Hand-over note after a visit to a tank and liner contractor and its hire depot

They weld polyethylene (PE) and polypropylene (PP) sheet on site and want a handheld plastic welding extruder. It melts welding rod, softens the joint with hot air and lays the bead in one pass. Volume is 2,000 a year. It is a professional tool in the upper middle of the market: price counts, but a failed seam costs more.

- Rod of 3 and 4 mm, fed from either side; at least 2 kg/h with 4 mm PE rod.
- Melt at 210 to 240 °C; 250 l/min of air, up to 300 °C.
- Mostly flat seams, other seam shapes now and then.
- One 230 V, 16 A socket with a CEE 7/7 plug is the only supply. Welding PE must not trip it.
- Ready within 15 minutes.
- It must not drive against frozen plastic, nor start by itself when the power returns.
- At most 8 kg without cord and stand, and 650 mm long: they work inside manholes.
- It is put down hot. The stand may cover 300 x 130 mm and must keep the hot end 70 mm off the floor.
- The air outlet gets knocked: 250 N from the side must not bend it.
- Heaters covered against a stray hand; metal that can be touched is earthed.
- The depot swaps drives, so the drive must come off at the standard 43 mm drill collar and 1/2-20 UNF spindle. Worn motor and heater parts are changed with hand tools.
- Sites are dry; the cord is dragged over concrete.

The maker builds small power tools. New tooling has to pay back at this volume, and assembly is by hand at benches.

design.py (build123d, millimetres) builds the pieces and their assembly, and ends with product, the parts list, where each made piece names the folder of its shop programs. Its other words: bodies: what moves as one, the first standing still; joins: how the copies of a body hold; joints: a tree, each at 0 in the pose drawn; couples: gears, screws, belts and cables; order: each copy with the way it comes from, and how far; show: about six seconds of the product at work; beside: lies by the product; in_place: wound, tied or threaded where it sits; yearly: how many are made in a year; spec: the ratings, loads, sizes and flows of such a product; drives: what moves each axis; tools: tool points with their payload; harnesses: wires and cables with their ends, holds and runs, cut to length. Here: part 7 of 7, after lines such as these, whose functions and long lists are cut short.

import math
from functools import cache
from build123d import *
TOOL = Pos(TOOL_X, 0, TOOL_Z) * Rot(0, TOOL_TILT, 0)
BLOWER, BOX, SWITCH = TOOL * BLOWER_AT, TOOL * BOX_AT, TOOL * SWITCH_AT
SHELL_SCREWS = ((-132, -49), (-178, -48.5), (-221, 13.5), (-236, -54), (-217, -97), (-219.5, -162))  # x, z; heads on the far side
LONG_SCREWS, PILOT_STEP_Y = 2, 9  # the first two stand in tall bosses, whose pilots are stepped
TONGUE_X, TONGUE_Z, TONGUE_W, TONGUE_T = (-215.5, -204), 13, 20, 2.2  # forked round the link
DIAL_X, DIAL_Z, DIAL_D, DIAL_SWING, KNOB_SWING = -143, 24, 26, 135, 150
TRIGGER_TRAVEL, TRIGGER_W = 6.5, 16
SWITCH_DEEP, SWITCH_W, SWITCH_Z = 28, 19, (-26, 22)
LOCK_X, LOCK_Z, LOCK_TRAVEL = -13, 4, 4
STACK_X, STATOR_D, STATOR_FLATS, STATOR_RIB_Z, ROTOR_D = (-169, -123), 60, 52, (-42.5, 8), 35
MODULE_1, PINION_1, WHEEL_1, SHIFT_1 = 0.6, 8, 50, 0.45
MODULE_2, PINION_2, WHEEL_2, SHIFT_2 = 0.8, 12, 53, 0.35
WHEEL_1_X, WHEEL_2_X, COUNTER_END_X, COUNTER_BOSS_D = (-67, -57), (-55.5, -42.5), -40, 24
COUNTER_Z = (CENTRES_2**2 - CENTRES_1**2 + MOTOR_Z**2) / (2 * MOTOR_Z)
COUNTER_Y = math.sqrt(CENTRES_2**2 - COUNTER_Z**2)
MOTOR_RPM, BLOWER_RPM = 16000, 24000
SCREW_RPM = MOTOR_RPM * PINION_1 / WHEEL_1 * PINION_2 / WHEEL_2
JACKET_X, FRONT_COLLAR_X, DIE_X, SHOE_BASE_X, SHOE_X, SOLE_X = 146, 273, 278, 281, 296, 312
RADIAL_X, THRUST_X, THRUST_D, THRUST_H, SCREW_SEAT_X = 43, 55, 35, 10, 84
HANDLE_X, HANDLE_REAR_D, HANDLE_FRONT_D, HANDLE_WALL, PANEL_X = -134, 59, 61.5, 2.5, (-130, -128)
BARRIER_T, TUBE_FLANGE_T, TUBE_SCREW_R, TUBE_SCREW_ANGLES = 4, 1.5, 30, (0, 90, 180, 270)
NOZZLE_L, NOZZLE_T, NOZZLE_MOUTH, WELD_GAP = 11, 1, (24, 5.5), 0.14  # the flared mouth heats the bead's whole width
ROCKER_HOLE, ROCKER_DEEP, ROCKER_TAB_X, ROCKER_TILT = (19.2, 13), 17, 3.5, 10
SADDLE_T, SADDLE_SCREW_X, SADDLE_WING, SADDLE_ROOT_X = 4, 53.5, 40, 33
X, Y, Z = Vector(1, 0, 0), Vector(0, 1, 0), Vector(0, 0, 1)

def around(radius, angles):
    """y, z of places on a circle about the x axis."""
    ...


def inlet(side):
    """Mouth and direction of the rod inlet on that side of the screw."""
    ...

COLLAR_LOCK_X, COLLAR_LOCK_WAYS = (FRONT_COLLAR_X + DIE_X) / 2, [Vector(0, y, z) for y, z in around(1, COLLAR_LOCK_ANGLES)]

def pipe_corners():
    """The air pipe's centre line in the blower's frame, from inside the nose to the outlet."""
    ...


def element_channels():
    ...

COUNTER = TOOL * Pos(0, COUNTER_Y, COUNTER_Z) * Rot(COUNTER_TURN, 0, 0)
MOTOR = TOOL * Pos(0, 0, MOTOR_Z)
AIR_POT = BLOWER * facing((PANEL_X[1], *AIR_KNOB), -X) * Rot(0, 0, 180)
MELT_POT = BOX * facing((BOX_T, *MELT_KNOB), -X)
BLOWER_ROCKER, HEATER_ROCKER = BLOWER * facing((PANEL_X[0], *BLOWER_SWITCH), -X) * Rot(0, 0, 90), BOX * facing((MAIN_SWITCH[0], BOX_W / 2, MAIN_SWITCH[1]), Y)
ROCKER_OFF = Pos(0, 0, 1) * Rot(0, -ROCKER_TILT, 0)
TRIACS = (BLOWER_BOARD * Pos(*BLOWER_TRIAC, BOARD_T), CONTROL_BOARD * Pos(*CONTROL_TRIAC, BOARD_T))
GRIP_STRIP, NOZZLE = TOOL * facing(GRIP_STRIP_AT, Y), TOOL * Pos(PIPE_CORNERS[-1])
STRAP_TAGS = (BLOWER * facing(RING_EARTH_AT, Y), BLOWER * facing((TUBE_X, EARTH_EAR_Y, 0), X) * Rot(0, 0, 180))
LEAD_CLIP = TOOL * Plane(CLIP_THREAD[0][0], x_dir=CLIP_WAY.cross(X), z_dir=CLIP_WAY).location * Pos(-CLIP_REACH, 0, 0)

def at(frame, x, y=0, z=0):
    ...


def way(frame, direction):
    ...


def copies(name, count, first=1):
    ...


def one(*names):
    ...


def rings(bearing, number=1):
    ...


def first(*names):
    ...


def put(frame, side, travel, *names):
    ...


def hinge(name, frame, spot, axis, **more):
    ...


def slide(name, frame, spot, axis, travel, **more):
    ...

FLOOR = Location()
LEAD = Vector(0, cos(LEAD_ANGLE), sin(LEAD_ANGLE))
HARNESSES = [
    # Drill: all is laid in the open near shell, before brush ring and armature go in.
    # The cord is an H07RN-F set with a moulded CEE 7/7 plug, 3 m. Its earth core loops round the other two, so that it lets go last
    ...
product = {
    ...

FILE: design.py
    "joins": [[*one(a, b), how] for how, pairs in {
        "weld": (("Rear post", "Stand base"), ("Front post", "Stand base"), ("Cradle", "Rear post"), ("Post cap", "Front post"), ("Rest pin", "Post cap"),
                 ("Heater tube", "Tube flange"), ("Heater nose", "Heater tube"), ("Heater guard", "Heater nose"), ("Air pipe", "Heater nose"),
                 ("Air elbow", "Air pipe"), ("Nozzle half-1", "Nozzle half-2"), ("Nozzle half-1", "Air elbow"), ("Nozzle half-2", "Air elbow"),
                 ("Pipe stay", "Air elbow"), ("Lid stud", "Box lid")),  # TIG, but for the stud; no beads are drawn
        "rests": (("Feed housing", "Rest pin"),),  # the whole tool lifts off; its gear case lies in the cradle as well
        "overmould": (("Right grip pad", "Right shell"), ("Left grip pad", "Left shell")),
        "glue": (("Rating label", "Right shell"), ("Type plate", "Box lid"), ("Blower label", "Blower handle"), ("Ready lamp", "Box tray"),
                 *[(name, "Box tray") for name in copies("Tie mount", 2)]),
        "solder": (("Speed trimmer", "Speed board"), ("Speed triac", "Speed board"), *[(name, "Control board") for name in copies("Board tab", 2)],
                   ("Triac-1", "Blower board"), ("Heat sink-1", "Blower board"), ("Triac-2", "Control board"), ("Heat sink-2", "Control board")),
        "clamp": (("Clamp housing", "Gear case"), ("Barrel cut-out", "Barrel"), ("Dial ring", "Speed dial")),
        "snap": (("Blower switch", "Blower handle"), ("Heater switch", "Box tray"), ("Cord guard", "Blower handle"), ("Lead grommet", "Jacket"),
                 *[(name, "Box tray") for name in (*copies("Cord bush", 2), "Link bush")]),
        # The tight seats of outer rings, housing washer and seal, and those on the armature, are drawn at their nominal size
        "press": (("Spindle wheel", "Spindle"), ("Counter wheel", "Countershaft"), ("Motor fan", "Armature"),
                  ("Collar bearing inner", "Spindle"), ("Collar bearing outer", "Gear case"), ("Spindle bearing inner", "Spindle"),
                  ("Counter bearing inner-1", "Countershaft"), ("Counter bearing inner-2", "Countershaft"), ("Tail bearing inner", "Armature"), ("Head bearing inner", "Armature"),
                  ("Shaft bearing inner", "Drive shaft"), ("Shaft bearing outer", "Thrust housing"), ("Thrust shaft washer", "Drive shaft"), ("Sleeve dowel", "Feed housing"),
                  ("Thrust housing washer", "Thrust housing"), ("Shaft seal", "Feed housing"), ("Plate dowel-1", "Gear case"), ("Plate dowel-2", "Gear case"),
                  ("Barrel heater", "Barrel"), ("Barrel sensor", "Barrel"),  # these two are twisted on and grip by their own spring
                  ("Speed dial", "Speed trimmer rotor"), ("Air knob", "Air potentiometer shaft"), ("Melt knob", "Melt potentiometer shaft")),
    }.items() for a, b in pairs],
    "joints": [
        hinge("screw", TOOL, (0,), X),
        hinge("countershaft", COUNTER, (WHEEL_1_X[1],), X),
        hinge("armature", MOTOR, (STACK_X[1],), X),
        hinge("impeller", BLOWER, (0,), X),
        slide("trigger", SWITCH, (0,), -X, TRIGGER_TRAVEL),
        slide("lock button", SWITCH, (LOCK_X, SWITCH_W / 2, LOCK_Z), -Y, LOCK_TRAVEL, after={"trigger": TRIGGER_TRAVEL}),
        hinge("speed dial", TOOL, (DIAL_X, 0, DIAL_Z), Z, range=[-DIAL_SWING, DIAL_SWING], holds_by=one("Speed trimmer", "Speed trimmer rotor")),
        hinge("air knob", AIR_POT, (0,), -Z, range=[-KNOB_SWING, KNOB_SWING], holds_by=one("Air potentiometer", "Air potentiometer shaft")),
        hinge("melt knob", MELT_POT, (0,), -Z, range=[-KNOB_SWING, KNOB_SWING], holds_by=one("Melt potentiometer", "Melt potentiometer shaft")),
        hinge("blower switch", BLOWER_ROCKER * ROCKER_OFF, (0,), Y, range=[0, 2 * ROCKER_TILT], holds_by=one("Blower switch", "Blower rocker")),
        hinge("heater switch", HEATER_ROCKER * ROCKER_OFF, (0,), Y, range=[0, 2 * ROCKER_TILT], holds_by=one("Heater switch", "Heater rocker")),
        hinge("shoe", TOOL, (SHOE_BASE_X,), X, holds_by=one("Shoe set screw", "Die")),  # both set screws are slackened to turn it
        # The rod comes off a reel without end and leaves the shoe as the bead; a short length of each is drawn, and the screw draws it in 7 mm a turn
        slide("rod", TOOL, *inlet(1), 34, comes_out=True, holds_by="load"),
        slide("bead", TOOL, (SHOE_X,), X, 17, comes_out=True, holds_by="load"),
    ],
    "couples": [
        {"follows": "countershaft", "drive": "screw", "ratio": -WHEEL_2 / PINION_2, "between": one("Countershaft", "Spindle wheel")},
        {"follows": "armature", "drive": "countershaft", "ratio": -WHEEL_1 / PINION_1, "between": one("Armature", "Counter wheel")},
    ],
    "drives": [
        {"joint": "screw", "by": one("Motor field", "Armature"), "rated": 13, "peak": 20, "speed": round(6 * SCREW_RPM), "brake": False},
        {"joint": "impeller", "by": one("Blower motor", "Blower rotor"), "rated": 0.025, "peak": 0.1, "speed": 6 * BLOWER_RPM, "brake": False},
    ],
    "beside": one("Side handle", "Side handle stud"),
    "tools": [{"on": "Shoe-1", "at": at(TOOL, SOLE_X), "payload_kg": 0}],
    # Supply: 230 V 50 Hz from a 16 A plug, through the cord (2.5 mm2), the strip in the grip and the link (1.5 mm2) to the 16 A breaker in the box.
    #   Blower flex, element leads and the box's feeds are 1.5 mm2 too; behind the board's 10 A fuse, motor and barrel heater have 0.75 mm2. The control board makes its own 12 V, 0.1 A.
    #   Welding PE takes 13.2 A: 250 l/min of air at 300 C are 1420 W and 8.2 A, the drive 3.7 A, the blower 0.4 A, the barrel a quarter of its 3.5 A.
    #   With everything at full, 19.1 A, the breaker may trip.
    # Drive motor, 5.7 A: breaker, heater switch, fuse and cold-start relay on the control board, black core of the link, trigger switch, triac on the speed board,
    #   upper coil, brushes, lower coil, trigger switch, neutral.
    # Barrel heater, 3.5 A: breaker, heater switch, fuse and triac on the control board, heater lead, cut-out on the barrel.
    # Thermocouple: back through the heater lead to the control board; the melt knob sets 220 to 320 C. The die stays 20 to 50 degrees under the setting.
    # Cold-start lock: the relay frees the drive, and the lamp lights, when the barrel has stood between 200 and 357 C for seven minutes; the die thaws in four.
    #   A broken thermocouple reads over 357 C, which stops heater and drive.
    # Restart lock: a trigger that is held or locked draws 1 mA through an optocoupler across the open relay, which then stays open, and the lamp dark, until the trigger is let go.
    #   The no-volt release in the plug keeps the whole tool off, blower and heaters too, until its button is pressed.
    # Blower motor, 0.4 A: breaker, blower flex, blower switch, blower board, upper coil, brushes, lower coil.
    # Air element, 9.5 A at most: triac on that board, set by the air knob, whose end switch gives cold air, then socket and the element's own cut-out.
    #   Turned clockwise from that switch, the knob gives 75 W, 950 W midway, 1420 W at about 75 degrees and 1910 W at its end.
    # Earth: cord, strip in the grip, link, stud in the box. From there by a lead to the lid, and through chassis and saddle to housings and gear case;
    #   through the heater lead to the heater's sheath and to the jacket; through strip and flex to the blower's motor and ring, and by a strap to the heater tube.
    "harnesses": HARNESSES,
    # Screws that go into tapped metal get thread locker, but for those of the brush holders, of the earth strap and of the hot shoe, jacket and stay.
    "order": [
        first("Stand base"),
        put(FLOOR, Z, 20, "Rear post", "Front post"),
        put(FLOOR, Z, 20, "Cradle", "Post cap"),
        put(FLOOR, Z, 60, "Rest pin"),
        {"group": "spindle", "steps": [first("Spindle"), put(TOOL, Y, 15, "Spindle key"), put(TOOL, -X, 40, "Spindle wheel"), put(TOOL, -X, 15, *rings("Spindle"))]},
        {"group": "countershaft", "steps": [
            first("Countershaft"), put(COUNTER, Y, 15, "Counter key"), put(TOOL, -X, 25, "Counter wheel"),
            put(TOOL, -X, 15, *rings("Counter", 1)), put(TOOL, X, 15, *rings("Counter", 2))]},
        {"group": "gears", "steps": [{"put": ["@spindle"]}, put(TOOL, (0, COUNTER_Y, COUNTER_Z), 25, "@countershaft")]},
        {"group": "bearing plate", "steps": [first("Bearing plate"), put(TOOL, X, 10, "Gear felt")]},
        {"group": "gearbox", "steps": [
            first("Gear case"), put(TOOL, -X, 40, *copies("Plate dowel", 2)), put(TOOL, X, 25, *rings("Collar")), put(TOOL, X, 15, "Collar circlip"), put(TOOL, -X, 150, "@gears"),
            put(TOOL, -X, 35, "@bearing plate"), put(TOOL, -X, 40, *copies("Plate screw", 4))]},
        {"group": "armature", "steps": [  # pressed on the bench, with the fan band threaded on behind the fan
            first("Armature", "Armature winding", "Commutator"), put(TOOL, X, 70, "Fan band"), put(TOOL, X, 50, "Motor fan"), put(TOOL, X, 40, *rings("Head")),
            put(TOOL, -X, 15, *rings("Tail"))]},
        {"group": "speed control", "steps": [
            first("Speed heat sink"), put(TOOL, Z, 10, "Speed triac"), put(TOOL, Z, 10, "Speed triac screw"), put(TOOL, -Z, 10, "Speed board"),
            put(TOOL, Z, 10, "Speed trimmer", "Speed trimmer rotor")]},
        {"group": "top cover", "steps": [
            first("Top cover"), put(TOOL, Z, 15, "Speed dial"), put(TOOL, -Z, 20, "Dial ring"), put(TOOL, -Z, 20, "@speed control"),
            put(TOOL, -Z, 20, *copies("Speed board screw", 2), *copies("Speed sink screw", 2))]},
        {"group": "left shell", "steps": [first("Left shell"), put(TOOL, Y, 45, "Left grip pad")]},
        {"group": "drill", "steps": [
            first("Right shell"), put(TOOL, -Y, 45, "Right grip pad"), put(TOOL, Y, 45, "Motor field", *copies("Motor coil", 2)),
            put(TOOL, Y, 50, "Trigger switch", "Trigger", "Lock button"), put(TOOL, Y, 50, "Suppression capacitor", "Grip terminal strip"),
            put(TOOL, Y, 50, *copies("Grip strip screw", 2)), put(TOOL, Y, 50, "Cord sleeve"), put(TOOL, Y, 50, "Cord clamp"), put(TOOL, Y, 50, *copies("Cord clamp screw", 2)),
            {"put": ["@top cover"], "path": [[0, TONGUE_W / 2 + 1, 0], [40 * c for c in way(TOOL, Z)]]},
            put(TOOL, Y, 45, "Brush ring"), put(TOOL, X, 125, "@armature"),  # over the motor's wires, which lie in the near shell
            *[{"put": [f"Brush holder-{k}", f"Brush-{k}", f"Brush spring-{k}"], "path": [[move.length * c for c in way(TOOL, move)] for move in (X * 3.2, out * 0.6, Y * 12, out * -2.5, Y * 35)]}
              for k, out in ((1, Z), (2, -Z))],
            {"put": copies("Brush screw", 2), "path": [[6 * c for c in way(TOOL, -X)], [0, 35, 0]]},
            put(TOOL, Y, 45, "@left shell"), put(TOOL, Y, 60, *copies("Belly screw", LONG_SCREWS), *copies("Shell screw", len(SHELL_SCREWS) - LONG_SCREWS)),
            put(TOOL, -Y, 25, "Reverse slider", "Rating label"), put(TOOL, -Y, 25, "Slider screw"),
            put(TOOL, X, 50, "@gearbox"), put(TOOL, X, 180, *copies("Case screw", 4))]},
        {"group": "drive shaft", "steps": [first("Drive shaft"), put(TOOL, -X, 30, "Thrust shaft washer")]},  # pressed on the bench, so that no force passes the balls
        {"group": "screw", "steps": [first("Screw"), put(TOOL, Y, 15, "Screw key")]},
        {"group": "feed housing", "steps": [first("Feed housing"), put(TOOL, Y, 20, "Socket insert"), put(TOOL, -X, 15, "Shaft seal", "Housing O-ring")]},
        {"group": "shoe", "steps": [first("Shoe"), put(TOOL, -X, 15, *copies("Shoe insert", 2)), put(TOOL, -X, 10, "Shoe base"), put(TOOL, -X, 30, *copies("Shoe screw", 2))]},
        {"group": "heater tube", "steps": [
            first("Heater nose"), put(BLOWER, pipe_corners()[1] - pipe_corners()[0], 40, "Air pipe"), put(BLOWER, -X, 20, "Heater tube"),
            put(BLOWER, -X, 110, "Heater guard"), put(BLOWER, -X, 10, "Tube flange"), put(TOOL, -Z, 15, "Air elbow"), put(TOOL, -Y, 10, "Pipe stay"),
            *[put(TOOL, X, 15, half) for half in copies("Nozzle half", 2)]]},
        *[{"group": board.lower(), "steps": [first(f"Heat sink-{k}"), put(place, -Y, 10, f"Triac-{k}"), put(place, -Y, 10, f"Triac screw-{k}"), put(place, -Z, 10, board), *more]}
          for k, board, place, more in zip((1, 2), ("Blower board", "Control board"), TRIACS, ([], [put(BOX, Z, 10, *copies("Board tab", 2))]))],
        {"group": "blower handle", "steps": [
            first("Blower handle"), put(BLOWER, X, 150, "Flex clamp"), put(BLOWER, -Z, 20, *copies("Flex clamp screw", 2)),  # slack, until the board is in
            put(BLOWER, X, 150, "Air potentiometer", "Air potentiometer shaft"), put(BLOWER, -X, 35, "Air potentiometer nut", "Cord guard"),
            put(BLOWER, -X, 50, "Air knob"), put(BLOWER, X, 115, "@blower board"), put(BLOWER, X, 120, *copies("Blower board screw", 2)),
            put(BLOWER, -X, 35, "Blower switch", "Blower rocker"), put(BLOWER, Z, 10, "Blower label")]},
        {"group": "fan housing", "steps": [first("Fan housing"), put(BLOWER, -X, 55, "Element socket"), put(BLOWER, -X, 55, *copies("Socket screw", 2))]},

        {"group": "blower", "steps": [
            first("Blower ring"), {"put": copies("Lead sleeving", 2), "in_place": "threaded"}, put(BLOWER, -X, 25, "Holder plate"), put(BLOWER, -X, 15, *copies("Holder screw", 4)),
            put(BLOWER, -X, 40, "Blower motor", "Blower rotor", "Blower rotor winding", "Blower commutator", "Blower brush plate", *rings("Blower", 1), *rings("Blower", 2),
                *[copy for name in ("Blower coil", "Blower motor tab", "Blower brush holder", "Blower brush", "Blower brush spring") for copy in copies(name, 2)]),
            put(BLOWER, X, 40, *copies("Blower motor screw", 2)),
            put(BLOWER, -X, 85, "@blower handle"), put(BLOWER, X, 45, *copies("Handle screw", 2)), put(BLOWER, X, 30, "Impeller"), put(BLOWER, X, 15, "Impeller nut"),
            put(BLOWER, X, 20, "@fan housing"), put(BLOWER, -Y, 15, "Fan housing screw-1"), put(BLOWER, Y, 15, "Fan housing screw-2"),
            put(BLOWER, X, 10, "Heat barrier"), put(BLOWER, X, 25, "Element body", *copies("Element coil", len(element_channels()))),
            put(BLOWER, X, 100, "Mica sleeve"), put(BLOWER, X, 115, "@heater tube"),
            *[{"put": [f"Tube screw-{k + 1}"], "path": [[14 * c for c in way(BLOWER, X)], [30 * c for c in way(BLOWER, (0, -z, y))]]} for k, (y, z) in enumerate(around(1, TUBE_SCREW_ANGLES))],
            *[put(place, Z, 15, f"Strap {name}-{k + 1}") for k, place in enumerate(STRAP_TAGS) for name in ("tag", "washer", "screw")], put(BLOWER, -X, 6, "Strap nut")]},
        {"group": "lid", "steps": [
            first("Box lid"), *[put(BOX, -Z, 15, name) for name in ("Lid stud", "Lid washer", "Earth tag-5", "Earth washer-3", "Earth nut-4")], put(BOX, Z, 10, "Type plate")]},
        {"group": "control box", "steps": [
            first("Box tray"), put(BOX, Z, 50, "Box chassis"), put(BOX, -Z, 10, "Box buffer", "Buffer washer"), put(BOX, -Z, 25, "Buffer screw"), put(BOX, Z, 50, "Buffer nut"),
            put(BOX, X, 10, "Saddle"), put(BOX, -X, 20, *copies("Box screw", 2)), put(BOX, X, 15, *copies("Box washer", 2)), put(BOX, X, 15, *copies("Box nut", 2)),
            put(BOX, -X, 15, *copies("Tie mount", 2)), put(BOX, -Y, 15, "Ready lamp"),
            put(BOX, X, 25, "Melt potentiometer", "Melt potentiometer shaft"), put(BOX, -X, 20, "Potentiometer nut"), put(BOX, -X, 15, "Melt knob"),
            put(BOX, -Z, 20, "Earth screw"), put(BOX, Z, 50, "Earth nut-1"),
            put(BOX, Z, 50, "Terminal strip", *copies("Standoff", 4)), put(BOX, -Z, 35, *copies("Floor screw", 4), *copies("Strip screw", 2)), put(BOX, Z, 35, *copies("Strip nut", 2)),
            put(BOX, Z, 40, "@control board"), put(BOX, Z, 45, *copies("Control board screw", 4)), put(BOX, Y, 25, "Heater switch", "Heater rocker")]},
        {"group": "tool", "steps": [
            first("Thrust housing"), put(TOOL, -X, 15, *rings("Shaft")), put(TOOL, X, 25, "Thrust housing washer"), put(TOOL, X, 25, "Thrust balls"),
            put(TOOL, X, 45, "@drive shaft"), put(TOOL, -X, 20, "Clamp housing"), put(TOOL, -X, 45, "@drill"), put(TOOL, X, 25, "@screw"), put(TOOL, X, 210, "@feed housing"),
            put(TOOL, X, 240, *copies("Tie screw", 4), "Sleeve dowel"), put(TOOL, -Y, 55, "Collar screw"),
            put(TOOL, X, 180, "Feed sleeve"), put(TOOL, X, 160, "Blade"), put(TOOL, X, 160, "Finned neck"),
            put(TOOL, X, 170, *copies("Neck washer", 4)), put(TOOL, X, 170, *copies("Neck screw", 4)),
            put(TOOL, X, 145, "Barrel"), put(TOOL, X, 130, "Barrel heater"), {"put": one("Barrel sensor"), "in_place": "wound"}, put(TOOL, X, 30, "Barrel cut-out"),
            put(TOOL, X, 130, "Barrel lagging"), put(TOOL, X, 140, "Jacket"), put(TOOL, LEAD, 10, "Lead grommet"),
            put(LEAD_CLIP, Z, 15, "Lead clip", "Lead clip liner"), put(LEAD_CLIP, Z, 15, "Clip washer"), put(LEAD_CLIP, Z, 25, "Clip screw"),
            put(TOOL, X, 20, "Front collar"), put(TOOL, -Z, 20, "Jacket screw"), *[put(TOOL, out, 20, f"Collar set screw-{k + 1}") for k, out in enumerate(COLLAR_LOCK_WAYS)],
            put(TOOL, X, 30, "Die"), put(TOOL, X, 25, "@shoe"), put(TOOL, Z, 35, "Shoe set screw-1"), put(TOOL, -Z, 35, "Shoe set screw-2"),
            put(TOOL, Z, 30, "@control box"),
            *[put(TOOL, (0, y, z), 30, f"Saddle screw-{k + 1}") for k, (y, z) in enumerate(around(1, (90 - SADDLE_WING, 90 + SADDLE_WING)))],
            # The box stays open until its three cables are in; each bush is closed round its cable and snapped in with it
            put(BOX, Z, 50, "Link clip screw"), put(BOX, -Z, 12, "Link clip", "Link clip liner"), put(BOX, -Z, 12, "Link clip washer"), put(BOX, -Z, 10, "Link clip nut"),
            put(BOX, Y, 15, "Link bush"), *[put(BOX, Z, 50, "Earth " + name) for name in ("tag-1", "washer-1", "nut-2", "tag-2")],
            put(BOX, X, 15, "Cord bush-2"), put(BOX, Z, 50, "Earth tag-3"),
            {"put": ["Circuit breaker-1"], "path": [[7.5 * c for c in way(BOX, X)], [25 * c for c in way(BOX, Z)]]}, put(BOX, -X, 15, "Breaker nut"),  # it covers three of the strip's screws
            put(BLOWER, Z, 100, "@blower"), put(BLOWER, -X, 14, *copies("Tab screw", 2)), put(BLOWER, X, 8, *copies("Tab washer", 2)), put(BLOWER, X, 8, *copies("Tab nut", 2)),
            put(TOOL, Y, 35, "Stay screw"), put(BOX, -X, 12, "Cord bush-1"), *[put(BOX, Z, 50, "Earth " + name) for name in ("tag-4", "washer-2", "nut-3")],
            {"put": ["@lid"], "path": [[10 * c for c in way(BOX, Z)], [0, -95, 0]]},  # it slides in under the blower
            put(BOX, -Y, 15, *copies("Lid screw", 2)), put(BOX, Y, 15, *copies("Lid screw", 2, 3))]},
        put(TOOL, Z, 150, "@tool"),
        put(FLOOR, Z, 30, "Mains plug", *copies("Plug pin", 2), *copies("Plug earth contact", 2)),
        put(FLOOR, Z, 30, "Side handle", "Side handle stud"),
        put(TOOL, -inlet(1)[1], 30, "Welding rod"),
        put(TOOL, X, 45, "Bead"),
    ],
    "show": [
        {"move": {"blower switch": 2 * ROCKER_TILT, "heater switch": 2 * ROCKER_TILT}, "seconds": 0.3},
        {"move": {"air knob": 75, "melt knob": 80, "impeller": 1080}, "seconds": 0.8},
        {"move": {"shoe": 360, "speed dial": DIAL_SWING, "impeller": 2160}, "seconds": 1, "light": True},
        {"move": {"trigger": TRIGGER_TRAVEL, "impeller": 2700}, "seconds": 0.5},
        {"move": {"screw": 1750, "rod": 34, "bead": 17, "impeller": 6480}, "seconds": 3.5, "steady": True},
        {"move": {"trigger": 0, "impeller": 7020}, "seconds": 0.5},
    ],
    "spec": {
        "grams": 7000,
        "volts": 230,
        "watts": 4700,  # connected load: air heater 2500, drive 1300, barrel heater 800, blower motor 100
        "hot": {"Element body-1": 600, "Barrel heater-1": 320},
        "mates": [["Screw-1", "keyed shaft 12", at(TOOL, SCREW_SEAT_X), way(TOOL, -X)], ["Drive shaft-1", "keyed hub 12", at(TOOL, SCREW_SEAT_X), way(TOOL, X)],
                  ["Socket insert-1", "M8"]],
        "loads": [{"joint": "screw", "newton_metres": 13}, {"in": "Barrel-1", "bar": 100}],
        "flows": [{"of": "air", "bar": 0.037, "in": at(BLOWER, PANEL_X[1] + 2, -17.5, 0), "out": at(NOZZLE, NOZZLE_L - 2), "bore": 4}],
    },
}
